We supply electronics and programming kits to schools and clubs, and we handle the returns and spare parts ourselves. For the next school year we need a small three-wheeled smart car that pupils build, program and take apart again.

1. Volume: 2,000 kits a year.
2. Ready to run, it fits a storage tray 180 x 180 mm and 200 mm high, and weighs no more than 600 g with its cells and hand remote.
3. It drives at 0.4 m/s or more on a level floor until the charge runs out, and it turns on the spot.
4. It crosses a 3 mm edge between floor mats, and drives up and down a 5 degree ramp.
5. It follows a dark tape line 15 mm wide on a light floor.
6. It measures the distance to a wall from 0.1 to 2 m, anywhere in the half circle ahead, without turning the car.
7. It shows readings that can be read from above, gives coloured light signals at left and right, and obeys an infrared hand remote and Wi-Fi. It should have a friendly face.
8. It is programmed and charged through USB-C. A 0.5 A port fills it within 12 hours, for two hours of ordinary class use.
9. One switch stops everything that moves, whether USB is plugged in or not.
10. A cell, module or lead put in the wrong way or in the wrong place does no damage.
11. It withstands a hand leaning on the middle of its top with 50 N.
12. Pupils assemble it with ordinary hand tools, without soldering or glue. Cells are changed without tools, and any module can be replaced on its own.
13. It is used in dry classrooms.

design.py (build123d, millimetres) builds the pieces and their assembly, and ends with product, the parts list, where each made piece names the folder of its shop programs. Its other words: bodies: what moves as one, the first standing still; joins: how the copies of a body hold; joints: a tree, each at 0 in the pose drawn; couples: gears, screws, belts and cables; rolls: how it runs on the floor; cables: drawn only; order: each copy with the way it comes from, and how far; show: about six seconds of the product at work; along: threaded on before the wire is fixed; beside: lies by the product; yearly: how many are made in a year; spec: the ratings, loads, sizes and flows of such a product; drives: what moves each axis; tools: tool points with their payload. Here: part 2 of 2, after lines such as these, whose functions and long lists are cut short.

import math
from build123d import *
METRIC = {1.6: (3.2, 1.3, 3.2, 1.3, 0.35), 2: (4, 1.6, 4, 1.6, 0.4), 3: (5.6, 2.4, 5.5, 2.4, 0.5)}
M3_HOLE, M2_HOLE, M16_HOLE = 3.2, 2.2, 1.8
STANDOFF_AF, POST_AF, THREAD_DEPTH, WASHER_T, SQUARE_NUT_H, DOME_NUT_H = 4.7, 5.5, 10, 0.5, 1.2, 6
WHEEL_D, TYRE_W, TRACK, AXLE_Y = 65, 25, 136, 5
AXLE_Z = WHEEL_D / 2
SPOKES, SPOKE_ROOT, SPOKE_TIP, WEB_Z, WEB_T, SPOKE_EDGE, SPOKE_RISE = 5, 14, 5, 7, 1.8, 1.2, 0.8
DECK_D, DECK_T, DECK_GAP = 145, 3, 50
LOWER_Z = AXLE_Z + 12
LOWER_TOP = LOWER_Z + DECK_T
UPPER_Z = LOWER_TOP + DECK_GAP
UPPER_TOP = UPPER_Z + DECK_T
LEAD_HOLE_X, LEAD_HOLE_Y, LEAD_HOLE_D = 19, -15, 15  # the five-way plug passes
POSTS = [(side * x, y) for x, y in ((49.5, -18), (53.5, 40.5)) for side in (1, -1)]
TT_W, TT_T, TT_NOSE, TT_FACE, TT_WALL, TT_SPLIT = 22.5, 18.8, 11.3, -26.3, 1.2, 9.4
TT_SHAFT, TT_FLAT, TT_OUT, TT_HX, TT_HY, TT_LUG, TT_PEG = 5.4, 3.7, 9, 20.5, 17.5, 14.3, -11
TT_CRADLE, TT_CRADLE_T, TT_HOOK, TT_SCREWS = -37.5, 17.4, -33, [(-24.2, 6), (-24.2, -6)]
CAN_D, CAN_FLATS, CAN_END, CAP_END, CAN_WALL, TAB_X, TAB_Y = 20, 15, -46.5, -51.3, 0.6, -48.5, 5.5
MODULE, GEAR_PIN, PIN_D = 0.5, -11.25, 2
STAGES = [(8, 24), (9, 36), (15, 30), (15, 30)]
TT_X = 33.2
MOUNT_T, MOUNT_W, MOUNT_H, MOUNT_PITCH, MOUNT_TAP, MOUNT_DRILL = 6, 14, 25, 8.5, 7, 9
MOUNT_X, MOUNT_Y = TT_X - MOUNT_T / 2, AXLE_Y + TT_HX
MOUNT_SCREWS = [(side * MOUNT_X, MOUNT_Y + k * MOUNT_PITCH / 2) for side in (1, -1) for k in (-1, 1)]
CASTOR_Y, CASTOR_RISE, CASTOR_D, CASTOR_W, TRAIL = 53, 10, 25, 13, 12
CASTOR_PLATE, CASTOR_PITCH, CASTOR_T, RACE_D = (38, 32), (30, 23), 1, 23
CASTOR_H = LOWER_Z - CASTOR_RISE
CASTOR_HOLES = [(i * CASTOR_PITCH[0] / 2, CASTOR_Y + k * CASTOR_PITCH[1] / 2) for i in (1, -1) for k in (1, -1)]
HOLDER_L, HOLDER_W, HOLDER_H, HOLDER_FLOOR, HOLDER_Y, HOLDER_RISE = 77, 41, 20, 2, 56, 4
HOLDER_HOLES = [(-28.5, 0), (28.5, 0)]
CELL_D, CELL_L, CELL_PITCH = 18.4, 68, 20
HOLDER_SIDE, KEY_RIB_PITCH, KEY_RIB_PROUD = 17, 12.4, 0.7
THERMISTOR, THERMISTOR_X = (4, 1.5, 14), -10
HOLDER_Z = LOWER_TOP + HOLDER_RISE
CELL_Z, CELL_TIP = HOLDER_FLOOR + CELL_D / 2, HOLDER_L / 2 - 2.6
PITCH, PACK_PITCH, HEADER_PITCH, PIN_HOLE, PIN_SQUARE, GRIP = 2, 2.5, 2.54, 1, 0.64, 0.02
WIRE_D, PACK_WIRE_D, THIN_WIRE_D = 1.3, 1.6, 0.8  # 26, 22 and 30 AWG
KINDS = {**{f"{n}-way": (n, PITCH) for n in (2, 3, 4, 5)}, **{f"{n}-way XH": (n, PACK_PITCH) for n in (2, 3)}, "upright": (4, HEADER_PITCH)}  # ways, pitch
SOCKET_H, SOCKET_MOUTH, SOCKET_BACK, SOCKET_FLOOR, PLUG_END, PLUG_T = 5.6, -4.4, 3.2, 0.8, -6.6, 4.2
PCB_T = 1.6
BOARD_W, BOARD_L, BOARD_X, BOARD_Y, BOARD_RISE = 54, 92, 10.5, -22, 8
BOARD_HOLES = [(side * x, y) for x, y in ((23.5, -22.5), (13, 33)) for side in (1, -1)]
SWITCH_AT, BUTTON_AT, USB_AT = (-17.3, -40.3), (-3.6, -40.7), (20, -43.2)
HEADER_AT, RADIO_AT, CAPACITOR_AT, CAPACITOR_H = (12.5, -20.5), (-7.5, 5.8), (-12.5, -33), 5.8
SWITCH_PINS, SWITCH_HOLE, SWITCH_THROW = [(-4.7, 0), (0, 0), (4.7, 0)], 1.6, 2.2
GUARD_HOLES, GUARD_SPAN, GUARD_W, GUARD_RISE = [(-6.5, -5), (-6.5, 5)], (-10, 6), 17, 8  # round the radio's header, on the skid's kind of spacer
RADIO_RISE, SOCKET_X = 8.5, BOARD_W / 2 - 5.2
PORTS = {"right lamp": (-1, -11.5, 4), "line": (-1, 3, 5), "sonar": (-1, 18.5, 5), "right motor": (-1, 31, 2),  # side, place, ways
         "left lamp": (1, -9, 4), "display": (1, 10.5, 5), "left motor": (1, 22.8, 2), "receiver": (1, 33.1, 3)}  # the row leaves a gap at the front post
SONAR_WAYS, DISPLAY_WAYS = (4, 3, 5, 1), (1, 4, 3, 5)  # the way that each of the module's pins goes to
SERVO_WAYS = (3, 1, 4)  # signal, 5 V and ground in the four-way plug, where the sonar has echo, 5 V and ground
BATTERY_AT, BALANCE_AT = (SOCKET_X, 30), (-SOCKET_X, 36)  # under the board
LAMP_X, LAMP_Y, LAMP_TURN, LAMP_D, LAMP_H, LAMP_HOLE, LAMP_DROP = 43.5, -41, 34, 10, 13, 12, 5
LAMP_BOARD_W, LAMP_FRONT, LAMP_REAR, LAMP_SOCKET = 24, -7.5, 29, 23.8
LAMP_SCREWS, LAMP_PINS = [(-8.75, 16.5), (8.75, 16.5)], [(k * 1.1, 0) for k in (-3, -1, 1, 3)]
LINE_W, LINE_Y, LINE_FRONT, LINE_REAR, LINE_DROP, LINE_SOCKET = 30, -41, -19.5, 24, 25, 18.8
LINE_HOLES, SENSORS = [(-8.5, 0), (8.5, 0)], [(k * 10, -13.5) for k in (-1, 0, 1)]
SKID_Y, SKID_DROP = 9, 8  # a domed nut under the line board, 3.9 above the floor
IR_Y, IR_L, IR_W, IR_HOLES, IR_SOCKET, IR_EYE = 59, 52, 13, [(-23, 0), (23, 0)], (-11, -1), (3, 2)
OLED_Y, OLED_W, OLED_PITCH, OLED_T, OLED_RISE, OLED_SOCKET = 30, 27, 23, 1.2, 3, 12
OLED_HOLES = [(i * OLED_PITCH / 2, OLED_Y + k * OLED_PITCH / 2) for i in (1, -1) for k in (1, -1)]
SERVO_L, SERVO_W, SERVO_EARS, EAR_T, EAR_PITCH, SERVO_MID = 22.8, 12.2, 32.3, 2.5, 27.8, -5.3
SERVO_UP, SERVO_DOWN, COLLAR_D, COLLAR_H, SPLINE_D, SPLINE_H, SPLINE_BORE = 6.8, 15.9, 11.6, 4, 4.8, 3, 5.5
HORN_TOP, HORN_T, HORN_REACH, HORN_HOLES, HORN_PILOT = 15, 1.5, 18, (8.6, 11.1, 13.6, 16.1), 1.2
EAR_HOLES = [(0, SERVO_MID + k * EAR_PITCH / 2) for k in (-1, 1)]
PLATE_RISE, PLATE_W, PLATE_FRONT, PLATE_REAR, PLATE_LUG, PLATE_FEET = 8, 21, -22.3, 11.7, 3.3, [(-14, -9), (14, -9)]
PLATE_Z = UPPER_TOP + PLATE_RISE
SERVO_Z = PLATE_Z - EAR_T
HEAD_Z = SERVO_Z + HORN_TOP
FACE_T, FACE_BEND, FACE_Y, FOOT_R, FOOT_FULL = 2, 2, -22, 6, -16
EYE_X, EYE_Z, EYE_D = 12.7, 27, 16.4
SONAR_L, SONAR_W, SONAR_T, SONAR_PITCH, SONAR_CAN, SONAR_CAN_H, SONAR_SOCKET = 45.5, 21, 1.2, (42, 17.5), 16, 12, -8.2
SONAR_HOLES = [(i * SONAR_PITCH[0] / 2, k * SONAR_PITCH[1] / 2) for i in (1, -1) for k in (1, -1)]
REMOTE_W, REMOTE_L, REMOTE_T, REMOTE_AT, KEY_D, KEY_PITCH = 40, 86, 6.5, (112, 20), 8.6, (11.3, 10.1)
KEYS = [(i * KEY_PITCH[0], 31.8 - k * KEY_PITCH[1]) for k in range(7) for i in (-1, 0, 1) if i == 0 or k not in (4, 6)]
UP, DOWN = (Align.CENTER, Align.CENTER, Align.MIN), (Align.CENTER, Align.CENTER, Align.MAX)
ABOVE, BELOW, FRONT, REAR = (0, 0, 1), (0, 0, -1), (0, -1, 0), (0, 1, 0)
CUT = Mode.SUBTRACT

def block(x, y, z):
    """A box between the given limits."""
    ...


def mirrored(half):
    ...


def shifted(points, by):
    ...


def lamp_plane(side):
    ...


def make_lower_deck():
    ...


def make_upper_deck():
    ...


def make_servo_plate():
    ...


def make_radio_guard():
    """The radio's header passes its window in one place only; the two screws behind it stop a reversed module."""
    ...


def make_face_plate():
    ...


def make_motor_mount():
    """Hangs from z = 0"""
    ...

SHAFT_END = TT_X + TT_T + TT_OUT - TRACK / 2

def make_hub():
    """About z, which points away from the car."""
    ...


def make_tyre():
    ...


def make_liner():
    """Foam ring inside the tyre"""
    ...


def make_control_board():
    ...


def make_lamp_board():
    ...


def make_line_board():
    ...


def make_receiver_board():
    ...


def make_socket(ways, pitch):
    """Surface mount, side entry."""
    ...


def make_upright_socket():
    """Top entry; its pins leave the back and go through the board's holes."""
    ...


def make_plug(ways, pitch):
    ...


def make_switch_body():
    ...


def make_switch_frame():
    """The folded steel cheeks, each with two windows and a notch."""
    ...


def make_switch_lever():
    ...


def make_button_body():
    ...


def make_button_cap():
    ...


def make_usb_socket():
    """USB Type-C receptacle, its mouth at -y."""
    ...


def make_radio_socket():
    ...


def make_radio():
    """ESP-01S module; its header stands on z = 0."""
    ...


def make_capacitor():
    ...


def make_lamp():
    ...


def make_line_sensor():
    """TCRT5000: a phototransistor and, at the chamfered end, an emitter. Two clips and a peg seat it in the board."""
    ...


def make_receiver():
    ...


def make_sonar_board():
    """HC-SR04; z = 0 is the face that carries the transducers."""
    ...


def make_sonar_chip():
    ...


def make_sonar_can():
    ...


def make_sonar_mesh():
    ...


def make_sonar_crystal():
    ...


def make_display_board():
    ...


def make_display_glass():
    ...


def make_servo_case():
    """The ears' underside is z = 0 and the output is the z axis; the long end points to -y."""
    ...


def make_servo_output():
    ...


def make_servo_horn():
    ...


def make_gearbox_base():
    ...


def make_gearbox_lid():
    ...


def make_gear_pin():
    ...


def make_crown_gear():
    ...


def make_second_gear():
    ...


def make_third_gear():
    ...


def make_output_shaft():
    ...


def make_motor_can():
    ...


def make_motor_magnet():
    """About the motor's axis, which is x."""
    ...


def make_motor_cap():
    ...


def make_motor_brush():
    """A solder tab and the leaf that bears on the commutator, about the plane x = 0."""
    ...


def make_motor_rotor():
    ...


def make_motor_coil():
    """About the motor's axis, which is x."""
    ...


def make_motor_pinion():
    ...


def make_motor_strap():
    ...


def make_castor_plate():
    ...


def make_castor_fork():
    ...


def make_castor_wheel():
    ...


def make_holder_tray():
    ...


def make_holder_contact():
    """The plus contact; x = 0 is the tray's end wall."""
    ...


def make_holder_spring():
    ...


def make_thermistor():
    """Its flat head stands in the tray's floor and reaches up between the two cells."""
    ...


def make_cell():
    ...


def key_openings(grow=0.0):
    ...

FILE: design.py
def make_remote_case():
    with BuildPart() as case:
        with BuildSketch():
            RectangleRounded(REMOTE_W, REMOTE_L, 5.5)
        extrude(amount=REMOTE_T)
        fillet(case.edges().filter_by(Plane.XY), 0.8)
        with BuildSketch(Plane.XY.offset(1)):
            RectangleRounded(REMOTE_W - 3, REMOTE_L - 3, 4)
        extrude(amount=REMOTE_T - 1.7, mode=CUT)
        with BuildSketch(Plane.XY.offset(REMOTE_T)):
            add(key_openings())
        extrude(amount=-1, mode=CUT)
        add(block((-12, 12), (-REMOTE_L / 2, 2 - REMOTE_L / 2), (1, 3.8)), mode=CUT)  # slot for the cell's tray
        with BuildSketch(Plane.XZ.offset(-REMOTE_L / 2)):  # window of the emitter
            with Locations((0, 2.5)):
                Circle(1.5)
        extrude(amount=2, mode=CUT)
    return case.part


def make_remote_keypad():
    with BuildPart() as keypad:
        with BuildSketch(Plane.XY.offset(REMOTE_T - 1.5)):
            RectangleRounded(REMOTE_W - 4, REMOTE_L - 4, 4)
        extrude(amount=0.8)
        with BuildSketch(Plane.XY.offset(REMOTE_T - 0.7)):
            add(key_openings(-0.1))
        extrude(amount=0.7)
        with Locations(*[(x, y, REMOTE_T) for x, y in KEYS]):
            Cone(KEY_D / 2 - 0.7, KEY_D / 2 - 1.2, 0.6, align=UP)
    return keypad.part


def make_remote_board():
    """With its infrared emitter"""
    with BuildPart() as board:
        with BuildSketch(Plane.XY.offset(4)):
            RectangleRounded(REMOTE_W - 3, REMOTE_L - 3, 4)
        extrude(amount=1)
        add(block((-1.5, 1.5), (35, 38), (2, 4)))
        with BuildSketch(Plane.XZ.offset(-37)):
            with Locations((0, 2.5)):
                Circle(1.45)
        extrude(amount=-5.5)
    return board.part


def make_remote_tray():
    with BuildPart() as tray:
        add(block((-11.9, 11.9), (-REMOTE_L / 2, 25 - REMOTE_L / 2), (1, 3.7)))
        with Locations((0, 13.5 - REMOTE_L / 2, 1.5)):
            Cylinder(10.1, 3, align=UP, mode=CUT)
    return tray.part


def make_coin_cell():
    with BuildPart() as cell:
        Cylinder(10, 2.2, align=UP)
        Cylinder(8.8, 2.5, align=UP)
    return cell.part


# ---------------------------------------------------------------- bought: fasteners

def pan_screw(size, length, head, high, point=0.0):
    with BuildPart() as screw:
        Cylinder(head / 2, high, align=UP)
        fillet(screw.edges().sort_by(Axis.Z)[-1], 0.55 * high)
        Cylinder(size / 2, length - point, align=DOWN)
        if point:
            with Locations((0, 0, point - length)):
                Cone(0.15, size / 2, point, align=DOWN)
        with BuildSketch(Plane.XZ, mode=Mode.PRIVATE) as wing:  # cross recess
            Polygon(*mirrored([(0.08 * head, 0.3 * high), (0.3 * head, high)]), align=None)
        slot = extrude(wing.sketch, 0.06 * head, both=True, mode=Mode.PRIVATE)
        with PolarLocations(0, 2, angular_range=180):
            add(slot, mode=CUT)
    return screw.part


def make_screw(size, length):
    return pan_screw(size, length, *METRIC[size][:2])


def make_tapping_screw():
    return pan_screw(1.7, 5, 3.2, 1.4, 1.3)


def make_wheel_screw():
    return pan_screw(2, 8, 3.8, 1.66, 1.6)


def make_case_screw():
    return pan_screw(1.6, 13, 3.1, 1.3)


def make_countersunk_screw():
    with BuildPart() as screw:
        Cone(1.5, 3.36, 1.86, align=DOWN)
        Cylinder(1.5, 12, align=DOWN)
        with BuildSketch():
            RegularPolygon(1, 6, major_radius=False)
        extrude(amount=-1.2, mode=CUT)
    return screw.part


def hexagon(flats, length, size, depth):
    with BuildPart() as bar:
        Cylinder(0.59 * flats, length, align=UP)
        chamfer(bar.edges().filter_by(GeomType.CIRCLE), 0.08 * flats)
        with BuildSketch():
            RegularPolygon(flats / 2, 6, major_radius=False)
        extrude(amount=length, mode=Mode.INTERSECT)
        with Locations((0, 0, 0), (0, 0, length - depth)):
            Cylinder(size / 2, depth, align=UP, mode=CUT)
    return bar.part


def make_nut(size):
    flats, high = METRIC[size][2:4]
    return hexagon(flats, high, size, high)


def make_lock_nut():
    with BuildPart() as nut:
        add(make_nut(3))
        with Locations((0, 0, METRIC[3][3])):  # collar with the nylon ring
            Cone(2.6, 2.2, 1.6, align=UP)
        Hole(1.5)
    return nut.part


def make_dome_nut():
    """DIN 1587 M3"""
    with BuildPart() as nut:
        add(make_nut(3))
        with Locations((0, 0, METRIC[3][3])):
            Cylinder(2.6, DOME_NUT_H - METRIC[3][3], align=UP)
        fillet(nut.edges().sort_by(Axis.Z)[-1], 2.4)
        Cylinder(1.5, 3.6, align=UP, mode=CUT)
    return nut.part


def make_square_nut():
    """Too near the servo's case for a spanner; the case keeps it from turning"""
    with BuildPart() as nut:
        Box(METRIC[2][2], METRIC[2][2], SQUARE_NUT_H, align=UP)
        Hole(1)
    return nut.part


def make_wave_washer():
    with BuildPart() as washer:
        Cylinder(3.5, WASHER_T, align=UP)
        Hole(M3_HOLE / 2)
    return washer.part


def make_standoff(length):
    return hexagon(STANDOFF_AF, length, 3, THREAD_DEPTH if length > 2 * THREAD_DEPTH else length)


def make_post():
    return hexagon(POST_AF, DECK_GAP, 3, THREAD_DEPTH)


def make_spacer(size, length):
    with BuildPart() as spacer:
        Cylinder(size, length, align=UP)
        chamfer(spacer.edges().filter_by(GeomType.CIRCLE), 0.2)
        Hole(size / 2 + 0.1)
    return spacer.part


# ---------------------------------------------------------------- where things stand

def at(points, z, flip=False):
    """A place at each point, at height z; flipped, what stands there hangs down."""
    return [Location((x, y, z), (0, 180 * flip, 0)) for x, y in points]


def on(frame, places):
    return [frame * place for place in places]


def across(side, x):
    """On the axle, with z pointing out of that side of the car and x forward."""
    return Location(Plane((side * x, AXLE_Y, AXLE_Z), (0, -1, 0), (side, 0, 0)))


SIDES = (1, -1)
FLIP = Rot(0, 180, 0)
MOTORS, WHEELS = [across(side, TT_X) for side in SIDES], [across(side, TRACK / 2) for side in SIDES]
BOARD_Z = LOWER_TOP + BOARD_RISE
BOARD = Pos(BOARD_X, BOARD_Y, BOARD_Z)
BOARD_FACE = BOARD * Pos(0, 0, PCB_T)
BOARD_FEET = shifted(BOARD_HOLES, (BOARD_X, BOARD_Y))
GUARD_FEET = shifted(shifted(GUARD_HOLES, RADIO_AT), (BOARD_X, BOARD_Y))
LAMPS = [Pos(0, 0, UPPER_Z - LAMP_DROP - PCB_T) * lamp_plane(side) for side in SIDES]
LINE_Z, LINE_FEET = LOWER_Z - LINE_DROP, shifted(LINE_HOLES, (0, LINE_Y))
LINE = Pos(0, LINE_Y, LINE_Z) * FLIP
SKID = LINE * Pos(0, SKID_Y)
IR, IR_FEET = Pos(0, IR_Y, UPPER_Z) * FLIP, shifted(IR_HOLES, (0, IR_Y))
OLED_Z = UPPER_TOP + OLED_RISE
SERVO, CASTOR, HOLDER, REMOTE = Pos(0, 0, SERVO_Z), Pos(0, CASTOR_Y, CASTOR_H), Pos(0, HOLDER_Y, HOLDER_Z), Pos(*REMOTE_AT)
HOLDER_FEET = shifted(HOLDER_HOLES, (0, HOLDER_Y))
CELLS = [HOLDER * Rot(0, 0, turn) * Pos(0, -CELL_PITCH / 2, CELL_Z) for turn in (0, 180)]
SONAR = Location(Plane((0, FACE_Y + FACE_T, HEAD_Z + EYE_Z), (1, 0, 0), (0, -1, 0)))
THROUGH_MOTOR = [(-TT_HX, k * TT_HY / 2) for k in (-1, 1)]
UPRIGHT = Rot(90, 0, 0) * Pos(0, -SOCKET_BACK, -SOCKET_H / 2)  # a socket that stands on its back, its mouth toward -z

# Each connector: its place and its kind
CONNECTORS = {name: (BOARD_FACE * Location((side * SOCKET_X, y), side * 90), f"{ways}-way") for name, (side, y, ways) in PORTS.items()} | {
    "battery": (BOARD * Pos(*BATTERY_AT) * Rot(180, 0, 90), "2-way XH"),
    "balance": (BOARD * Pos(*BALANCE_AT) * Rot(180, 0, -90), "3-way XH"),
    "left lamp board": (LAMPS[0] * Pos(0, LAMP_SOCKET) * Rot(180, 0, 0), "4-way"),
    "right lamp board": (LAMPS[1] * Pos(0, LAMP_SOCKET) * Rot(180, 0, 0), "4-way"),
    "line board": (LINE * Location((0, LINE_SOCKET, PCB_T), 180), "5-way"),
    "receiver board": (IR * Pos(*IR_SOCKET, PCB_T), "3-way"),
    "sonar module": (SONAR * Pos(0, SONAR_SOCKET, -SONAR_T) * UPRIGHT, "upright"),
    "servo": (BOARD_FACE * Pos(*HEADER_AT) * Rot(180, 0, 0) * UPRIGHT, "upright")}


def connectors(kind):
    return [place for place, its in CONNECTORS.values() if its == kind]


if __name__ == "__main__":
    def copies(piece, places):
        return [place * piece for place in places]

    assembly = Compound(children=[
        Pos(0, 0, LOWER_Z) * make_lower_deck(),  # Lower deck-1
        Pos(0, 0, UPPER_Z) * make_upper_deck(),  # Upper deck-1
        *copies(make_post(), at(POSTS, LOWER_TOP)),  # Post
        *copies(make_motor_mount(), at([(side * MOUNT_X, MOUNT_Y) for side in SIDES], LOWER_Z)),  # Motor mount
        *copies(make_hub(), WHEELS),  # Hub
        *copies(make_liner(), WHEELS),  # Tyre liner
        *copies(make_tyre(), WHEELS),  # Tyre
        *copies(make_wheel_screw(), [wheel * Pos(0, 0, SHAFT_END + WEB_T) for wheel in WHEELS]),  # Wheel screw
        *copies(make_gearbox_base(), MOTORS),  # Gearbox base
        *copies(make_gearbox_lid(), MOTORS),  # Gearbox lid
        *copies(make_case_screw(), [place for m in MOTORS for place in on(m, at(TT_SCREWS, TT_T - 1.6))]),  # Gearbox screw
        *copies(make_gear_pin(), MOTORS),  # Gear pin
        *copies(make_crown_gear(), [m * Pos(GEAR_PIN, 0) for m in MOTORS]),  # Crown gear
        *copies(make_second_gear(), MOTORS),  # Second gear
        *copies(make_third_gear(), [m * Pos(GEAR_PIN, 0) for m in MOTORS]),  # Third gear
        *copies(make_output_shaft(), MOTORS),  # Output shaft
        *copies(make_motor_can(), MOTORS),  # Motor can
        *copies(make_motor_magnet(), [m * Location((0, 0, TT_T / 2), (turn, 0, 0)) for m in MOTORS for turn in (0, 180)]),  # Motor magnet
        *copies(make_motor_cap(), MOTORS),  # Motor cap
        *copies(make_motor_brush(), [m * Location((TAB_X, 0), turn) for m in MOTORS for turn in (0, 180)]),  # Motor brush
        *copies(make_motor_rotor(), MOTORS),  # Motor rotor
        *copies(make_motor_coil(), [m * Location((0, 0, TT_T / 2), (turn, 0, 0)) for m in MOTORS for turn in (0, 120, 240)]),  # Motor coil
        *copies(make_motor_pinion(), MOTORS),  # Motor pinion
        *copies(make_motor_strap(), MOTORS),  # Motor strap
        CASTOR * make_castor_plate(),  # Castor plate-1
        CASTOR * make_castor_fork(),  # Castor fork-1
        CASTOR * make_castor_wheel(),  # Castor wheel-1
        HOLDER * make_holder_tray(),  # Holder tray-1
        *copies(make_holder_contact(), [c * Pos(HOLDER_L / 2 - 1.5, 0) for c in CELLS]),  # Holder contact
        *copies(make_holder_spring(), [c * Pos(1.5 - HOLDER_L / 2, 0) for c in CELLS]),  # Holder spring
        HOLDER * Pos(THERMISTOR_X, 0) * make_thermistor(),  # Thermistor-1
        *copies(make_cell(), [c * Pos(CELL_TIP - CELL_L, 0) * Rot(0, 90, 0) for c in CELLS]),  # Cell
        BOARD * make_control_board(),  # Control board-1
        BOARD_FACE * Pos(*SWITCH_AT) * make_switch_body(),  # Power switch-1
        BOARD_FACE * Pos(*SWITCH_AT) * make_switch_frame(),  # Switch frame-1
        BOARD_FACE * Pos(*SWITCH_AT) * Pos(-SWITCH_THROW / 2, 0) * make_switch_lever(),  # Switch lever-1
        BOARD_FACE * Pos(*BUTTON_AT) * make_button_body(),  # Reset button-1
        BOARD_FACE * Pos(*BUTTON_AT) * make_button_cap(),  # Button cap-1
        BOARD_FACE * Pos(*USB_AT) * make_usb_socket(),  # USB socket-1
        BOARD_FACE * Pos(*RADIO_AT, GUARD_RISE) * make_radio_guard(),  # Radio guard-1
        BOARD_FACE * Pos(*RADIO_AT) * make_radio_socket(),  # Radio socket-1
        BOARD_FACE * Pos(*RADIO_AT, RADIO_RISE) * make_radio(),  # Radio module-1
        BOARD * Pos(*CAPACITOR_AT) * FLIP * make_capacitor(),  # Bulk capacitor-1
        *copies(make_socket(*KINDS["2-way"]), connectors("2-way")),  # Socket 2-way
        *copies(make_socket(*KINDS["3-way"]), connectors("3-way")),  # Socket 3-way
        *copies(make_socket(*KINDS["4-way"]), connectors("4-way")),  # Socket 4-way
        *copies(make_socket(*KINDS["5-way"]), connectors("5-way")),  # Socket 5-way
        *copies(make_socket(*KINDS["2-way XH"]), connectors("2-way XH")),  # Socket 2-way XH
        *copies(make_socket(*KINDS["3-way XH"]), connectors("3-way XH")),  # Socket 3-way XH
        *copies(make_upright_socket(), connectors("upright")),  # Upright socket
        *copies(make_plug(*KINDS["2-way"]), connectors("2-way")),  # Plug 2-way
        *copies(make_plug(*KINDS["3-way"]), connectors("3-way")),  # Plug 3-way
        *copies(make_plug(*KINDS["4-way"]), connectors("4-way")),  # Plug 4-way
        *copies(make_plug(*KINDS["5-way"]), connectors("5-way")),  # Plug 5-way
        *copies(make_plug(*KINDS["2-way XH"]), connectors("2-way XH")),  # Plug 2-way XH
        *copies(make_plug(*KINDS["3-way XH"]), connectors("3-way XH")),  # Plug 3-way XH
        *copies(make_plug(*KINDS["upright"]), connectors("upright")),  # Upright plug
        *copies(make_lamp_board(), LAMPS),  # Lamp board
        *copies(make_lamp(), [place * Pos(0, 0, PCB_T) for place in LAMPS]),  # Lamp
        LINE * make_line_board(),  # Line board-1
        *copies(make_line_sensor(), on(LINE, at(SENSORS, PCB_T))),  # Line sensor
        SKID * FLIP * make_screw(3, 12),  # Screw M3x12-1
        *copies(make_spacer(3, SKID_DROP), [SKID * Pos(0, 0, PCB_T), *at(GUARD_FEET, BOARD_Z + PCB_T)]),  # Spacer M3x8
        SKID * Pos(0, 0, PCB_T + SKID_DROP) * make_dome_nut(),  # Dome nut M3-1
        IR * make_receiver_board(),  # Receiver board-1
        IR * Pos(*IR_EYE) * FLIP * make_receiver(),  # Infrared receiver-1
        Pos(0, OLED_Y, OLED_Z) * make_display_board(),  # Display board-1
        Pos(0, OLED_Y, OLED_Z) * make_display_glass(),  # Display glass-1
        Pos(0, 0, PLATE_Z) * make_servo_plate(),  # Servo plate-1
        SERVO * make_servo_case(),  # Servo case-1
        SERVO * make_servo_output(),  # Servo output-1
        SERVO * make_servo_horn(),  # Servo horn-1
        Pos(0, 0, HEAD_Z) * make_face_plate(),  # Face plate-1
        SONAR * make_sonar_board(),  # Sonar board-1
        *copies(make_sonar_can(), on(SONAR, at([(EYE_X, 0), (-EYE_X, 0)], 0))),  # Sonar can
        *copies(make_sonar_mesh(), on(SONAR, at([(EYE_X, 0), (-EYE_X, 0)], 0))),  # Sonar mesh
        SONAR * Pos(0, 8) * make_sonar_crystal(),  # Sonar crystal-1
        *copies(make_sonar_chip(), on(SONAR, at([(-EYE_X, 0), (0, 3), (EYE_X, 0)], -SONAR_T))),  # Sonar chip
        *copies(make_standoff(BOARD_RISE), at(BOARD_FEET, LOWER_TOP) + at(PLATE_FEET, UPPER_TOP)),  # Standoff M3x8
        *copies(make_standoff(CASTOR_RISE), at(CASTOR_HOLES, CASTOR_H)),  # Standoff M3x10
        *copies(make_standoff(LINE_DROP), at(LINE_FEET, LINE_Z)),  # Standoff M3x25
        *copies(make_spacer(3, HOLDER_RISE), at(HOLDER_FEET, LOWER_TOP)),  # Spacer M3x4
        *copies(make_spacer(2, LAMP_DROP), [place for lamp in LAMPS for place in on(lamp, at(LAMP_SCREWS, PCB_T))]),  # Spacer M2x5
        *copies(make_spacer(2, OLED_RISE), at(OLED_HOLES, UPPER_TOP)),  # Spacer M2x3
        *copies(make_screw(3, 5), at(BOARD_FEET, BOARD_Z + PCB_T)),  # Screw M3x5
        *copies(make_screw(3, 6), at(BOARD_FEET, LOWER_Z, True) + at(CASTOR_HOLES, LOWER_TOP) + at(CASTOR_HOLES, CASTOR_H - CASTOR_T, True)),  # Screw M3x6
        *copies(make_screw(3, 6), at(LINE_FEET, LINE_Z - PCB_T, True) + at(PLATE_FEET, UPPER_Z, True) + at(PLATE_FEET, PLATE_Z + DECK_T)),  # Screw M3x6
        *copies(make_screw(3, 8), at(MOUNT_SCREWS, LOWER_TOP + WASHER_T) + at(LINE_FEET, LOWER_TOP)),  # Screw M3x8
        *copies(make_wave_washer(), at(MOUNT_SCREWS, LOWER_TOP)),  # Wave washer M3
        *copies(make_screw(3, 10), at(POSTS, UPPER_TOP) + at(POSTS, LOWER_Z, True)),  # Screw M3x10
        *copies(make_screw(3, 20), at(GUARD_FEET, BOARD_Z, True)),  # Screw M3x20
        *copies(make_screw(3, 30), [place for m in MOTORS for place in on(m, at(THROUGH_MOTOR, TT_T))]),  # Screw M3x30
        *copies(make_countersunk_screw(), at(HOLDER_FEET, HOLDER_Z + HOLDER_FLOOR)),  # Countersunk screw M3x12
        *copies(make_lock_nut(), [place for m in MOTORS for place in on(m, at(THROUGH_MOTOR, -MOUNT_T, True))]),  # Lock nut M3
        *copies(make_nut(3), at(HOLDER_FEET, LOWER_Z, True) + at(GUARD_FEET, BOARD_Z + PCB_T + GUARD_RISE + FACE_T)),  # Nut M3
        *copies(make_screw(2, 12), [place for lamp in LAMPS for place in on(lamp, at(LAMP_SCREWS, PCB_T + LAMP_DROP + DECK_T))]),  # Screw M2x12
        *copies(make_screw(2, 10), at(EAR_HOLES, PLATE_Z + DECK_T) + at(OLED_HOLES, OLED_Z + OLED_T)),  # Screw M2x10
        *copies(make_screw(2, 8), at([(0, 0)], HEAD_Z + FACE_T) + at(IR_FEET, UPPER_TOP)),  # Screw M2x8
        *copies(make_square_nut(), at(EAR_HOLES, SERVO_Z, True)),  # Square nut M2
        *copies(make_nut(2), [place for lamp in LAMPS for place in on(lamp, at(LAMP_SCREWS, 0, True))]),  # Nut M2
        *copies(make_nut(2), at(OLED_HOLES, UPPER_Z, True) + at(IR_FEET, UPPER_Z - PCB_T, True)),  # Nut M2
        *copies(make_screw(1.6, 6), on(SONAR, at(SONAR_HOLES, FACE_T))),  # Screw M1.6x6
        *copies(make_nut(1.6), on(SONAR, at(SONAR_HOLES, -SONAR_T, True))),  # Nut M1.6
        *copies(make_tapping_screw(), at([(0, -r) for r in HORN_HOLES[1::2]], HEAD_Z + FACE_T)),  # Tapping screw
        REMOTE * make_remote_case(),  # Remote case-1
        REMOTE * make_remote_keypad(),  # Remote keypad-1
        REMOTE * make_remote_board(),  # Remote board-1
        REMOTE * make_remote_tray(),  # Remote tray-1
        REMOTE * Pos(0, 13.5 - REMOTE_L / 2, 1.5) * make_coin_cell(),  # Remote cell-1
    ])


# ---------------------------------------------------------------- leads

def end(place, pitch, body="chassis"):
    """Where a lead ends: its wires leave along the place's -y, side by side along its x."""
    return body, place, pitch


def plug(name, body="chassis", aside=0.0):
    """The end at a plug, so many pitches aside from its middle."""
    place, kind = CONNECTORS[name]
    pitch = KINDS[kind][1]
    return end(place * Pos(aside * pitch, PLUG_END + 1, 0.6 + PLUG_T / 2), pitch, body)


def facing(origin, way, side_by_side):
    return Location(Plane(origin, side_by_side, Vector(way).cross(Vector(side_by_side))))


def lead(colours, start, way, stop, d=WIRE_D, ways=()):
    """One cable for each wire. The wires run side by side through the points of the way, each from a pin to the pin of the same number, or to its way of a five-way plug."""
    slots = [k - (len(colours) - 1) / 2 for k in range(len(colours))]
    last = [n - 3 for n in ways] or slots
    turned = -1 if last[0] > last[-1] else 1
    frames = [Plane(place) for _, place, _ in (start, stop)]
    points = [frames[0].origin, *(Vector(p[:3]) for p in way), frames[1].origin]
    heads = [-frames[0].y_dir, *(((b - a).normalized() + (c - b).normalized()).normalized() for a, b, c in zip(points, points[1:], points[2:])), frames[1].y_dir]
    sideways = [frames[0].x_dir]
    for head in heads[1:]:
        sideways.append((sideways[-1] - head * sideways[-1].dot(head)).normalized())
    twist = sideways[-1].get_signed_angle(frames[1].x_dir, heads[-1])
    half_turn = ([0] * len(heads) + [45, 90, 135, 180] * (turned < 0))[-len(heads):]  # where the ways run backward, the lead turns over on its last stretch
    sideways = [s.rotate(Axis((0, 0, 0), head), twist * k / (len(heads) - 1) + half_turn[k]) for k, (s, head) in enumerate(zip(sideways, heads))]
    bodies = [start[0], *(p[3] if len(p) > 3 else "chassis" for p in way), stop[0]]
    pitches = [start[2], *[d] * len(way), stop[2]]
    rounded = lambda v: [round(c, 3) for c in v]
    return [{"d": d, "finish": f"{COLOURS[colour]} plastic",
             "through": [[body, rounded(p + s * pitch * slot), rounded(head)]
                         for body, p, s, pitch, head, slot in zip(bodies, points, sideways, pitches, heads, [slots[k]] * (len(way) + 1) + [turned * last[k]])]}
            for k, colour in enumerate(colours)]


COLOURS = {"red": "#d81e2c", "black": "#18181a", "blue": "#1632b4", "teal": "#0c6c84", "yellow": "#e0a422", "white": "#e4e4e4", "orange": "#f0781e", "brown": "#5c3428"}
LAMP_WIRES, SIGNAL_WIRES = ("blue", "teal", "red", "yellow"), ("blue", "teal", "red", "white")
TABS = [end(facing((side * (TT_X + 0.2), AXLE_Y - TAB_X, AXLE_Z), (-side, 0, 0), (0, 0, -side)), 2 * TAB_Y) for side in SIDES]
DISPLAY_HOLES = end(facing((0, OLED_Y + OLED_SOCKET, OLED_Z), BELOW, (1, 0, 0)), HEADER_PITCH)  # its lead is soldered in, so that it can't be put on the sonar
HOLDER_ENDS = [(side * (HOLDER_L / 2 - 1.5), HOLDER_Y, HOLDER_Z + CELL_Z) for side in SIDES]
LINK_ENDS = [end(facing(Vector(HOLDER_ENDS[1]) + (0, k * CELL_PITCH / 2, 0), (-1, 0, 0), ABOVE), 0) for k in (1, -1)]


def motor_way(side):
    return [(side * x, y, z) for x, y, z in ((23, 46, 37), (19.5, 28, 38), (LEAD_HOLE_X, 0, 37.5), (LEAD_HOLE_X - 1, LEAD_HOLE_Y, LOWER_Z))]


# ---------------------------------------------------------------- product

def named(piece, *numbers):
    """Copies by number; two numbers give the whole run between them."""
    return [f"{piece}-{k}" for k in (range(numbers[0], numbers[1] + 1) if len(numbers) == 2 else numbers)]


def piece_at(half, name):
    """The piece that is the socket or the plug of that connector."""
    kind = CONNECTORS[name][1]
    return f"Upright {half.lower()}" if kind == "upright" else f"{half} {kind}"


def copy_at(half, name):
    alike = [other for other, (_, kind) in CONNECTORS.items() if kind == CONNECTORS[name][1]]
    return f"{piece_at(half, name)}-{alike.index(name) + 1}"


def put(copies, way, travel):
    return {"put": [copies] if isinstance(copies, str) else copies, "from": [round(c, 4) for c in way], "travel": travel}


def plug_in(name):
    return put(copy_at("Plug", name), -Plane(CONNECTORS[name][0]).y_dir, 7)


def group(name, first, *steps):
    return {"group": name, "steps": [{"put": [first] if isinstance(first, str) else first}, *steps]}


def made(folder, material, finish):
    return {"folder": folder, "material": material, "finish": finish}


def unit(name, material, finish, grams, **more):
    return {"bought": name, "material": material, "finish": finish, "grams": grams, **more}


def tapped(size, *spans):
    return [{"male": False, "d": size, "pitch": METRIC[size][4], "from": [0, 0, a], "to": [0, 0, b]} for a, b in spans]


GEARMOTOR = "TT gear motor with 1:48 gearbox, 3-6 V, 200 rpm, 1 A stalled, shaft on both sides"
SERVO_UNIT, CASTOR_UNIT = "micro servo AD002, 9 g, 180 degrees, 5 V, 0.15 N m, with horn", "swivel castor, top plate 38 x 32, 25 x 13 nylon, 10 kg"
WHEEL_UNIT = "wheel 65 x 25 for the TT shaft, with rubber tyre and foam liner"
HOLDER_UNIT = "polarised clip-in holder for two 18650 cells in series, 7.4 V, with 22 AWG leads and a centre tap"
SONAR_UNIT, OLED_UNIT = "ultrasonic range module HC-SR04, 5 V, 15 mA, header not fitted", "OLED module 0.96 inch, I2C, 5 V, 20 mA, header not fitted"
SWITCH_UNIT, BUTTON_UNIT, REMOTE_UNIT = "slide switch SPDT 12.7 x 6.6, 3 A", "tactile switch 6 x 6 x 4.3, surface mount", "infrared remote control, 17 keys, 38 kHz, with CR2025"
BLACK, BEIGE, IVORY, YELLOW, PCB_BLUE = "#101116 plastic", "#d6bfa2 plastic", "#f0eee6 plastic", "#f2b318 plastic", "#14449c plastic"
HANDS = ("left", "right")
ROTOR_PARTS = lambda k: [f"Motor rotor-{k}", f"Motor pinion-{k}", *named("Motor coil", 3 * k - 2, 3 * k)]
CASE_PARTS = lambda k: [*(f"{p}-{k}" for p in ("Gearbox base", "Gearbox lid", "Gear pin", "Motor can", "Motor cap", "Motor strap")),
                        *(c for p in ("Gearbox screw", "Motor magnet", "Motor brush") for c in named(p, 2 * k - 1, 2 * k))]
GEARS = lambda k: [f"{p}-{k}" for p in ("Output shaft", "Third gear", "Second gear", "Crown gear")]
SONAR_PARTS = ["Sonar board-1", *named("Sonar can", 1, 2), *named("Sonar mesh", 1, 2), "Sonar crystal-1", *named("Sonar chip", 1, 3), "Upright socket-1"]
HOLDER_PARTS = ["Holder tray-1", *named("Holder contact", 1, 2), *named("Holder spring", 1, 2)]
REMOTE_PARTS = ["Remote case-1", "Remote keypad-1", "Remote board-1", "Remote tray-1", "Remote cell-1"]
BOARD_SOCKETS = [copy_at("Socket", name) for name in (*PORTS, "servo")]
UNDER_SOCKETS = [copy_at("Socket", name) for name in ("battery", "balance")]

LOWER_PORTS = ("line", "left motor", "right motor", "balance", "battery")

bodies = {"chassis": ["Lower deck-1"],
          "head": ["Servo output-1", "Servo horn-1", "Screw M2x8-1", "Face plate-1", *named("Tapping screw", 1, 2), *SONAR_PARTS, copy_at("Plug", "sonar module"),
                   *named("Screw M1.6x6", 1, 4), *named("Nut M1.6", 1, 4)],
          "castor fork": ["Castor fork-1"], "castor wheel": ["Castor wheel-1"], "switch lever": ["Switch lever-1"]}
joints = [{"name": "head pan", "type": "hinge", "on": "chassis", "moves": "head", "at": [0, 0, HEAD_Z], "axis": [0, 0, 1], "range": [-90, 90]},
          {"name": "castor swivel", "type": "hinge", "on": "chassis", "moves": "castor fork", "at": [0, CASTOR_Y, CASTOR_H], "axis": [0, 0, 1]},
          {"name": "castor roll", "type": "hinge", "on": "castor fork", "moves": "castor wheel", "at": [0, CASTOR_Y + TRAIL, CASTOR_D / 2], "axis": [1, 0, 0]},
          {"name": "power switch", "type": "slide", "on": "chassis", "moves": "switch lever", "at": list((BOARD_FACE * Pos(*SWITCH_AT, 5)).position), "axis": [1, 0, 0],
           "range": [0, SWITCH_THROW], "holds_by": ["Switch lever-1", "Power switch-1"]}]
couples, motor_steps, wheel_steps = [], [], []
for k, (side, hand) in enumerate(zip(SIDES, HANDS), 1):
    shafts = [(f"{hand} wheel", AXLE_Y), (f"{hand} third gear", AXLE_Y - GEAR_PIN), (f"{hand} second gear", AXLE_Y), (f"{hand} crown gear", AXLE_Y - GEAR_PIN)]
    for (name, y), gear in zip(shafts, GEARS(k)):
        bodies[name] = [gear]
        joints.append({"name": name, "type": "hinge", "on": "chassis", "moves": name, "at": [side * (TT_X + TT_T / 2), y, AXLE_Z], "axis": [1, 0, 0]})
    bodies[f"{hand} wheel"] += [f"Hub-{k}", f"Tyre-{k}", f"Tyre liner-{k}", f"Wheel screw-{k}"]
    bodies[f"{hand} rotor"] = ROTOR_PARTS(k)
    joints.append({"name": f"{hand} rotor", "type": "hinge", "on": "chassis", "moves": f"{hand} rotor", "at": [side * (TT_X + TT_T / 2), AXLE_Y - TT_FACE, AXLE_Z], "axis": [0, -side, 0]})
    train = [*zip((name for name, _ in shafts), GEARS(k)), (f"{hand} rotor", f"Motor pinion-{k}")]
    couples += [{"follows": fast[0], "drive": slow[0], "ratio": -wheel / pinion, "between": [fast[1], slow[1]], "unit": True}
                for slow, fast, (pinion, wheel) in zip(train, train[1:], STAGES[::-1])]
    motor_steps += [group(f"{hand} drive", CASE_PARTS(k) + GEARS(k) + ROTOR_PARTS(k), put(f"Motor mount-{k}", (-side, 0, 0), 15),
                          put(named("Screw M3x30", 2 * k - 1, 2 * k), (side, 0, 0), 35), put(named("Lock nut M3", 2 * k - 1, 2 * k), (-side, 0, 0), 10)),
                    put(f"@{hand} drive", BELOW, 30)]
    wheel_steps += [put([f"Hub-{k}", f"Tyre liner-{k}", f"Tyre-{k}"], (side, 0, 0), 30), put(f"Wheel screw-{k}", (side, 0, 0), 30)]

product = {
    "name": "Three-wheeled smart car kit",
    "yearly": 2000,
    "pieces": {
        "Lower deck": made("lower_deck", "acrylic", BLACK),
        "Upper deck": made("upper_deck", "acrylic", BLACK),
        "Servo plate": made("servo_plate", "acrylic", BLACK),
        "Face plate": made("face_plate", "acrylic", BLACK),
        "Radio guard": made("radio_guard", "acrylic", BLACK),
        "Motor mount": made("motor_mount", "aluminium 6061-T6", "aluminium"),
        "Control board": made("control_board", "FR4", "#5a1c52 plastic"),
        "Lamp board": made("lamp_board", "FR4", PCB_BLUE),
        "Line board": made("line_board", "FR4", BLACK),
        "Receiver board": made("receiver_board", "FR4", PCB_BLUE),
        "Hub": unit(WHEEL_UNIT, "ABS", YELLOW, 10.5),
        "Tyre": unit(WHEEL_UNIT, "rubber NR", "black rubber", 17),
        "Tyre liner": unit(WHEEL_UNIT, "foam", "dark grey foam", 0.7),
        "Gearbox base": unit(GEARMOTOR, "ABS", YELLOW, 3.5, threads=[{"male": False, "d": 1.6, "pitch": 0.35, "from": [x, y, TT_SPLIT], "to": [x, y, TT_T - 15]} for x, y in TT_SCREWS]),
        "Gearbox lid": unit(GEARMOTOR, "ABS", YELLOW, 3.2),
        "Gearbox screw": unit(GEARMOTOR, "steel", "zinc steel", 0.27, threads=[{"male": True, "d": 1.6, "pitch": 0.35, "from": [0, 0, -7], "to": [0, 0, -13]}]),
        "Gear pin": unit(GEARMOTOR, "steel", "steel", 0.44),
        "Crown gear": unit(GEARMOTOR, "acetal (POM)", IVORY, 0.45),
        "Second gear": unit(GEARMOTOR, "acetal (POM)", IVORY, 0.7),
        "Third gear": unit(GEARMOTOR, "acetal (POM)", IVORY, 0.65),
        "Output shaft": unit(GEARMOTOR, "acetal (POM)", IVORY, 1.7),
        "Motor can": unit(GEARMOTOR, "steel", "zinc steel", 6.3),
        "Motor magnet": unit(GEARMOTOR, "ferrite", "dark grey", 2.5),
        "Motor cap": unit(GEARMOTOR, "PA6", BLACK, 0.7),
        "Motor brush": unit(GEARMOTOR, "phosphor bronze", "copper", 0.07, flexible=True),
        "Motor rotor": unit(GEARMOTOR, "steel", "steel", 4.7),
        "Motor coil": unit(GEARMOTOR, "copper", "copper", 0.65),
        "Motor pinion": unit(GEARMOTOR, "acetal (POM)", IVORY, 0.05),
        "Motor strap": unit(GEARMOTOR, "PC", "clear", 0.4, flexible=True),
        "Castor plate": unit(CASTOR_UNIT, "steel", "zinc steel", 13),
        "Castor fork": unit(CASTOR_UNIT, "steel", "zinc steel", 13),
        "Castor wheel": unit(CASTOR_UNIT, "PA6", IVORY, 6),
        "Holder tray": unit(HOLDER_UNIT, "PP", BLACK, 12),
        "Holder contact": unit(HOLDER_UNIT, "steel, nickel plated", "nickel", 0.3),
        "Holder spring": unit(HOLDER_UNIT, "spring steel, nickel plated", "nickel", 0.4, flexible=True),
        "Thermistor": unit("NTC thermistor 10k, B 3435, flat head 14 x 4 x 1.5, with leads", "epoxy", BLACK, 0.2),
        "Cell": unit("lithium-ion cell 18650, button top, 3.7 V, 2.2 Ah, with protection circuit and thermal cut-out", "steel can with filling", "#2c64b4 plastic", 47),
        "Power switch": unit(SWITCH_UNIT, "PA6", BLACK, 0.9),
        "Switch frame": unit(SWITCH_UNIT, "steel", "nickel", 0.5),
        "Switch lever": unit(SWITCH_UNIT, "acetal (POM)", "#2a2a2e plastic", 0.1),
        "Reset button": unit(BUTTON_UNIT, "steel", "dark grey", 0.25),
        "Button cap": unit(BUTTON_UNIT, "PA6", "#d0242c plastic", 0.02),
        "USB socket": unit("USB Type-C receptacle, 16 pins, 3 A", "stainless steel", "nickel", 0.6),
        "Radio socket": unit("module socket for ESP-01, 2 x 4 at 2.54 mm, 1 A", "PA6", BLACK, 0.6),
        "Radio module": unit("Wi-Fi module ESP-01S, 3.3 V, 170 mA", "FR4", BLACK, 1.5),
        "Bulk capacitor": unit(f"electrolytic capacitor 220uF 16V, 6.3 x {CAPACITOR_H}, surface mount", "aluminium", "aluminium", 0.4),
        **{f"Socket {n}-way": unit(f"latching socket, {n} ways, 2 mm pitch, side entry, 2 A", "PA6", BEIGE, round(0.15 + 0.08 * n, 2)) for n in (2, 3, 4, 5)},
        **{f"Socket {n}-way XH": unit(f"latching socket, {n} ways, 2.5 mm pitch, side entry, 3 A", "PA6", BEIGE, round(0.2 + 0.1 * n, 2)) for n in (2, 3)},
        "Upright socket": unit("latching socket, 4 ways, 2.54 mm pitch, top entry, through-hole, 3 A", "PA6", BEIGE, 0.55),
        **{f"Plug {n}-way": unit(f"latching plug, {n} ways, 2 mm pitch, with crimped contacts, 2 A", "PA6", IVORY, round(0.1 + 0.08 * n, 2)) for n in (2, 3, 4, 5)},
        **{f"Plug {n}-way XH": unit(f"latching plug, {n} ways, 2.5 mm pitch, with crimped contacts, 3 A", "PA6", IVORY, round(0.15 + 0.1 * n, 2)) for n in (2, 3)},
        "Upright plug": unit("latching plug, 4 ways, 2.54 mm pitch, with crimped contacts, 3 A", "PA6", IVORY, 0.55),
        "Lamp": unit("RGB LED 10 mm, diffused, common cathode, 20 mA a colour", "epoxy", "#7ceef4 plastic", 1.1),
        "Line sensor": unit("reflective optical sensor TCRT5000", "PC", "#24242a plastic", 0.3),
        "Infrared receiver": unit("infrared receiver IRM-H638T, 38 kHz, 5 V", "epoxy", BLACK, 0.1),
        "Display board": unit(OLED_UNIT, "FR4", PCB_BLUE, 1.7),
        "Display glass": unit(OLED_UNIT, "glass", "#08080c plastic", 1.8),
        "Servo case": unit(SERVO_UNIT, "PA6-GF30", "#16182a plastic", 8.3),
        "Servo output": unit(SERVO_UNIT, "acetal (POM)", IVORY, 0.2, threads=tapped(2, (SERVO_UP + COLLAR_H + SPLINE_H, SERVO_UP + COLLAR_H + SPLINE_H - SPLINE_BORE))),
        "Servo horn": unit(SERVO_UNIT, "PA6", BLACK, 0.3),
        "Sonar board": unit(SONAR_UNIT, "FR4", PCB_BLUE, 2.6),
        "Sonar can": unit(SONAR_UNIT, "aluminium", "aluminium", 2.2),
        "Sonar mesh": unit(SONAR_UNIT, "steel", "blackened steel", 0.1),
        "Sonar crystal": unit(SONAR_UNIT, "steel", "nickel", 0.5),
        "Sonar chip": unit(SONAR_UNIT, "epoxy", BLACK, 0.13),
        "Post": unit(f"hexagon standoff M3 x {DECK_GAP}, female-female, 5.5 across flats, nylon", "PA6", BLACK, 1.4, threads=tapped(3, (0, THREAD_DEPTH), (DECK_GAP, DECK_GAP - THREAD_DEPTH))),
        **{f"Standoff M3x{n}": unit(f"hexagon standoff M3 x {n}, female-female, 4.7 across flats, brass", "brass", "brass", grams, threads=tapped(3, (0, depth), (n, n - depth)))
           for n, depth, grams in ((BOARD_RISE, BOARD_RISE / 2, 0.85), (CASTOR_RISE, CASTOR_RISE / 2, 1.1), (LINE_DROP, THREAD_DEPTH, 3.1))},
        **{f"Spacer M{d}x{n}": unit(f"round spacer M{d} x {n}, bore {d + 0.2}, outside {2 * d}, nylon", "PA6", BLACK, 0.05) for d, n in ((3, HOLDER_RISE), (2, LAMP_DROP), (2, OLED_RISE))},
        "Spacer M3x8": unit(f"round spacer M3 x {SKID_DROP}, bore 3.2, outside 6, nylon", "PA6", BLACK, 0.18),
        "Dome nut M3": unit("dome nut DIN 1587 M3, nylon", "PA6", BLACK, 0.11, threads=tapped(3, (0, 3.6))),
        "Screw M3x12": {"bought": "ISO7045 M3x12", "finish": "blackened steel"},
        **{f"Screw {size}": {"bought": f"ISO7045 {size}", "finish": "nickel"} for size in ("M3x5", "M3x6", "M3x8", "M3x10", "M3x20", "M3x30", "M2x12", "M2x10", "M2x8", "M1.6x6")},
        **{f"Nut {size}": {"bought": f"ISO4032 {size}", "finish": "nickel"} for size in ("M3", "M2", "M1.6")},
        "Countersunk screw M3x12": {"bought": "ISO10642 M3x12"},
        "Tapping screw": {"bought": "TAPPING 1.7x5", "finish": "nickel"},
        "Wheel screw": {"bought": "TAPPING 2x8", "finish": "nickel"},
        "Lock nut M3": {"bought": "ISO10511 M3", "finish": "nickel"},
        "Wave washer M3": {"bought": "DIN137 M3", "finish": "nickel"},
        "Square nut M2": unit("square nut DIN 562 M2", "steel", "nickel", 0.12, threads=tapped(2, (0, SQUARE_NUT_H))),
        "Remote case": unit(REMOTE_UNIT, "ABS", "#1a1a1e plastic", 6.5),
        "Remote keypad": unit(REMOTE_UNIT, "silicone", "#d4d4da plastic", 3),
        "Remote board": unit(REMOTE_UNIT, "FR4", "green plastic", 4),
        "Remote tray": unit(REMOTE_UNIT, "ABS", "#1a1a1e plastic", 0.8),
        "Remote cell": unit(REMOTE_UNIT, "steel can with filling", "steel", 2.5),
    },
    "bodies": bodies,
    "joints": joints,
    "couples": couples,
    "joins": [
        *[[c, "Control board-1", "solder"] for c in (*BOARD_SOCKETS, *UNDER_SOCKETS, "Power switch-1", "Reset button-1", "USB socket-1", "Radio socket-1", "Bulk capacitor-1")],
        *[[copy_at("Socket", name), board, "solder"] for name, board in (("left lamp board", "Lamp board-1"), ("right lamp board", "Lamp board-2"), ("line board", "Line board-1"),
                                                                        ("receiver board", "Receiver board-1"), ("sonar module", "Sonar board-1"))],
        *[[f"Lamp-{k}", f"Lamp board-{k}", "solder"] for k in (1, 2)],
        *[[c, "Line board-1", "solder"] for c in named("Line sensor", 1, 3)],
        ["Infrared receiver-1", "Receiver board-1", "solder"],
        # Plugs are held by their spring contacts and latches, and pull out by hand
        *[[copy_at("Plug", name), copy_at("Socket", name), "press"] for name in CONNECTORS],
        ["Radio module-1", "Radio socket-1", "press"], ["Thermistor-1", "Holder tray-1", "press"],
        *[[c, "Holder tray-1", "snap"] for c in named("Cell", 1, 2)]],
    # The controller ramps each wheel from rest to full speed, and back, in 0.5 s: 0.14 g, and the castor stays down to 0.22 g.
    # A harder stop, or a finger on the reset button, dips the nose 6 degrees onto the domed nut; the line sensors stay 4 above the floor.
    "drives": [*[{"joint": f"{hand} wheel", "by": [f"Motor can-{k}", f"Motor rotor-{k}"], "rated": 0.02, "peak": 0.078, "speed": 1200} for k, hand in enumerate(HANDS, 1)],
               {"joint": "head pan", "by": ["Servo case-1", "Servo output-1"], "rated": 0.05, "peak": 0.15, "speed": 500}],
    "tools": [{"on": "Sonar board-1", "at": [0, FACE_Y + FACE_T - SONAR_CAN_H, HEAD_Z + EYE_Z], "payload_kg": 0}],
    "rolls": {"along": list(FRONT), "wheels": [["left wheel", "Tyre-1"], ["right wheel", "Tyre-2"], ["castor roll", "Castor wheel-1"]]},
    "beside": REMOTE_PARTS,
    # Rails. Pack: two protected 18650 cells in series, 7.4 V (8.4 V full), through a 22 AWG lead, a 3 A plug, a 3 A resettable fuse and a transistor that blocks a reversed pack.
    #   The 3 A slide switch follows; it is the only stop, and cuts motors, servo and controller, with or without USB. With all three drives stalled the pack gives 3 A.
    #   5 V, 2 A (1.3 A at most is taken): step-down converter on the switched pack. 3.3 V, 0.3 A: linear regulator on 5 V, for the radio.
    #   USB-C, 5 V, 0.5 A: feeds only the balancing charger, through a resettable fuse, and holds the radio off the serial port; a diode array guards its data lines. Centre tap and thermistor reach the charger by the balance lead.
    # Wheel motors: the two bridges of a DRV8848 on the switched pack, each chopped at 1 A by its sense resistor, and run at 70 % duty at most (5.9 V on a full pack); a two-wire lead each.
    # Servo, 0.7 A when stalled: 5 V and a timer output, three wires. Sonar: 5 V, trigger, echo and ground. Display: ground, 5 V, clock and data.
    # Lamps: three outputs and ground, four wires each. Line board: 5 V and three inputs, five wires. Infrared receiver: 5 V and one input, three wires.
    # The leads to the upper deck are 130 long or more, the sonar's 220, so that it can stand beside the car while they are plugged in.
    "cables": [
        *lead(("red", "black"), end(facing(HOLDER_ENDS[0], (1, 0, 0), REAR), CELL_PITCH), [(47, 38, 61.5), (45.5, 13.5, 56)], plug("battery"), PACK_WIRE_D),
        *lead(("black",), LINK_ENDS[0], [(-47, HOLDER_Y, HOLDER_Z + CELL_Z)], LINK_ENDS[1], PACK_WIRE_D),
        *lead(("white",), LINK_ENDS[1], [(-45, 40, 60), (-42, 24, 55), (-31, 12.5, 53)], plug("balance", aside=-1), THIN_WIRE_D),
        *lead(("black", "black"), end(HOLDER * facing((THERMISTOR_X, 0, 0.5), BELOW, (1, 0, 0)), THIN_WIRE_D), [(-16, 48, 48), (-18.5, 45, 49.2), (-27, 28.5, 51.5), (-25, 18.5, 51.5)], plug("balance", aside=0.5), THIN_WIRE_D),
        *lead(("red", "black"), TABS[0], [*motor_way(1), (27, -19, 53), (47, -12, 53.5), (49.5, -4, 56.5)], plug("left motor")),
        *lead(("red", "black"), TABS[1], [*motor_way(-1), (-29, -10, 52.5), (-32, -4, 57.5), (-31, 8, 61.5)], plug("right motor")),
        *lead(("black", *LAMP_WIRES), plug("line board"), [(-5, -7, 16), (-17, 2, 24), (-17, -17, 37), (-19, -20, 52.5), (-32, -31, 53.5), (-42, -25, 59.5), (-35, -15, 63.5)], plug("line")),
        *lead(LAMP_WIRES, plug("right lamp board"), [(-20, -4, 88), (-17, 12, 87), (-26, 28, 84), (-41, 24, 81), (-43, 4, 80), (-37, -14, 77), (-34, -27, 72), (-29, -33, 63)], plug("right lamp")),
        *lead(LAMP_WIRES, plug("left lamp board"), [(20, -4, 88), (18, 12, 87), (27, 27, 85), (41, 22, 83), (42, 2, 81), (41, -18, 78), (50, -27, 73), (49, -31, 61.5)], plug("left lamp")),
        *lead(SIGNAL_WIRES, plug("sonar module", "head"), [(2.5, 5, 140, "head"), (10, 20, 138.5), (9, 20, 124), (6, 13, 110), (-1.5, 12, 97), (-5.5, 6, 81), (-3, -23, 84.5), (-9, -37, 79), (-25, -40, 60.5), (-38, -26, 66), (-34.5, -7.5, 65)], plug("sonar"), ways=SONAR_WAYS),
        *lead(SIGNAL_WIRES[::-1], DISPLAY_HOLES, [(0, 37.5, 88), (0, 21.5, 88), (-8.5, 14, 78), (0.5, -3, 76), (9, -15, 80), (17.5, -27, 69), (28, -35, 67.5), (36.5, -31.5, 69.5), (38.5, -16, 72), (49, -8, 72.5), (49.5, -9, 61.5)], plug("display"), ways=DISPLAY_WAYS),
        *lead(("yellow", "red", "black"), plug("receiver board"), [(9, 40, 92), (-4, 31, 92), (-14, 24, 80), (0, 28, 72), (22, 29, 73), (42, 27, 73), (50, 16, 70), (48, 11, 62)], plug("receiver")),
        *lead(("orange", "red", "brown"), end(SERVO * facing((0, SERVO_MID + SERVO_L / 2 - 1, 4 - SERVO_DOWN), REAR, (1, 0, 0)), WIRE_D),
              [(3.5, 11.5, 92), (12, 11, 84.5), (20, 22, 77.5), (29, 22, 75), (35, 7, 76), (31, -11, 75.5), (19.5, -21.5, 75.5), (15.5, -31.5, 84.5), (21, -40, 83)],
              plug("servo", aside=0.5), ways=SERVO_WAYS)],  # half a pitch aside, as this plug has four ways
    "order": [
        {"put": ["Lower deck-1"]},
        put(named("Post", 1, 4), ABOVE, 10), put(named("Screw M3x10", 5, 8), BELOW, 14),
        put(named("Standoff M3x8", 1, 4), ABOVE, 10), put(named("Screw M3x6", 1, 4), BELOW, 10),
        put(named("Standoff M3x10", 1, 4), BELOW, 10), put(named("Screw M3x6", 5, 8), ABOVE, 10),
        put(named("Standoff M3x25", 1, 2), BELOW, 10), put(named("Screw M3x8", 5, 6), ABOVE, 12),
        *motor_steps, put(named("Wave washer M3", 1, 4), ABOVE, 10), put(named("Screw M3x8", 1, 4), ABOVE, 12),
        put(named("Spacer M3x4", 1, 2), ABOVE, 10), group("holder", HOLDER_PARTS, put("Thermistor-1", BELOW, 16)), put("@holder", ABOVE, 30),
        put(named("Countersunk screw M3x12", 1, 2), ABOVE, 35), put(named("Nut M3", 1, 2), BELOW, 10),
        put(["Castor plate-1", "Castor fork-1", "Castor wheel-1"], BELOW, 20), put(named("Screw M3x6", 9, 12), BELOW, 40),
        group("line board", "Line board-1", put([*named("Line sensor", 1, 3), copy_at("Socket", "line board")], BELOW, 10), plug_in("line board"),
              put("Screw M3x12-1", ABOVE, 16), put("Spacer M3x8-1", BELOW, 16), put("Dome nut M3-1", BELOW, 10)),
        put("@line board", BELOW, 15), put(named("Screw M3x6", 13, 14), BELOW, 15),
        group("control board", "Control board-1", put([*BOARD_SOCKETS, "USB socket-1", "Radio socket-1"], ABOVE, 10), put(["Power switch-1", "Switch frame-1", "Switch lever-1"], ABOVE, 10),
              put(["Reset button-1", "Button cap-1"], ABOVE, 10), put(["Bulk capacitor-1", *UNDER_SOCKETS], BELOW, 10),
              put(named("Screw M3x20", 1, 2), BELOW, 25), put(named("Spacer M3x8", 2, 3), ABOVE, 20), put("Radio guard-1", ABOVE, 15), put(named("Nut M3", 3, 4), ABOVE, 12)),
        put("@control board", ABOVE, 50), put(named("Screw M3x5", 1, 4), ABOVE, 15), put("Radio module-1", ABOVE, 12),
        *[plug_in(name) for name in LOWER_PORTS],  # the line and motor leads come up through the lower deck's two holes, plug first
        group("top", "Upper deck-1",
              put(named("Standoff M3x8", 5, 6), ABOVE, 10), put(named("Screw M3x6", 15, 16), BELOW, 10),
              put(named("Spacer M2x5", 1, 4), BELOW, 10),
              *[step for k, hand in enumerate(HANDS, 1) for step in (
                  group(f"{hand} lamp", f"Lamp board-{k}", put(f"Lamp-{k}", ABOVE, 10), put(copy_at("Socket", f"{hand} lamp board"), BELOW, 10), plug_in(f"{hand} lamp board")),
                  put(f"@{hand} lamp", BELOW, 20))],
              put(named("Screw M2x12", 1, 4), ABOVE, 15), put(named("Nut M2", 1, 4), BELOW, 10),
              group("receiver", "Receiver board-1", put("Infrared receiver-1", ABOVE, 10), put(copy_at("Socket", "receiver board"), BELOW, 10), plug_in("receiver board")),
              put("@receiver", BELOW, 10), put(named("Screw M2x8", 2, 3), ABOVE, 15), put(named("Nut M2", 9, 10), BELOW, 10),
              put(named("Spacer M2x3", 1, 4), ABOVE, 10), put(["Display board-1", "Display glass-1"], ABOVE, 15),
              put(named("Screw M2x10", 3, 6), ABOVE, 15), put(named("Nut M2", 5, 8), BELOW, 10),
              group("servo", ["Servo case-1", "Servo output-1"], put("Servo plate-1", ABOVE, 15), put(named("Screw M2x10", 1, 2), ABOVE, 15), put(named("Square nut M2", 1, 2), BELOW, 20)),
              put("@servo", ABOVE, 25), put(named("Screw M3x6", 17, 18), ABOVE, 10),  # the sonar's lead and the servo's own go through the deck's opening first, their plugs free
              group("head", "Face plate-1", put("Servo horn-1", BELOW, 10), put(named("Tapping screw", 1, 2), ABOVE, 10),
                    group("sonar", SONAR_PARTS[:-1], put(SONAR_PARTS[-1], REAR, 10)), put("@sonar", REAR, 20),
                    put(named("Screw M1.6x6", 1, 4), FRONT, 10), put(named("Nut M1.6", 1, 4), REAR, 10)),
              put("@head", ABOVE, 10), put("Screw M2x8-1", ABOVE, 14), plug_in("sonar module")),
        plug_in("servo"), *[plug_in(name) for name in PORTS if name not in LOWER_PORTS],  # the top stands on its rim beside the car, as it does for service
        put("@top", ABOVE, 30), put(named("Screw M3x10", 1, 4), ABOVE, 14),
        *wheel_steps,
        *[{"put": [cell], "path": [[0, 0, HOLDER_SIDE - HOLDER_FLOOR + 0.5], [0, 60, 0]]} for cell in named("Cell", 1, 2)],  # changed from the rear, with no screw undone
        put(REMOTE_PARTS, ABOVE, 10)],
    "show": [{"light": True, "seconds": 0.4}, {"move": {"roll": 160}, "seconds": 1.5}, {"move": {"head pan": 75}, "seconds": 0.7}, {"move": {"head pan": -75}, "seconds": 1.2},
             {"move": {"head pan": 0}, "seconds": 0.7}, {"move": {"roll": 125, "castor swivel": 180}, "seconds": 0.5}, {"move": {"roll": 0}, "seconds": 1.2}],
    "spec": {"grams": 500, "volts": 7.4, "size": [None, None, 180],
             "loads": [{"on": "Upper deck-1", "newtons": 50, "way": list(BELOW), "at": [0, AXLE_Y + 10, UPPER_TOP]}]},  # a hand leaning on the car
}
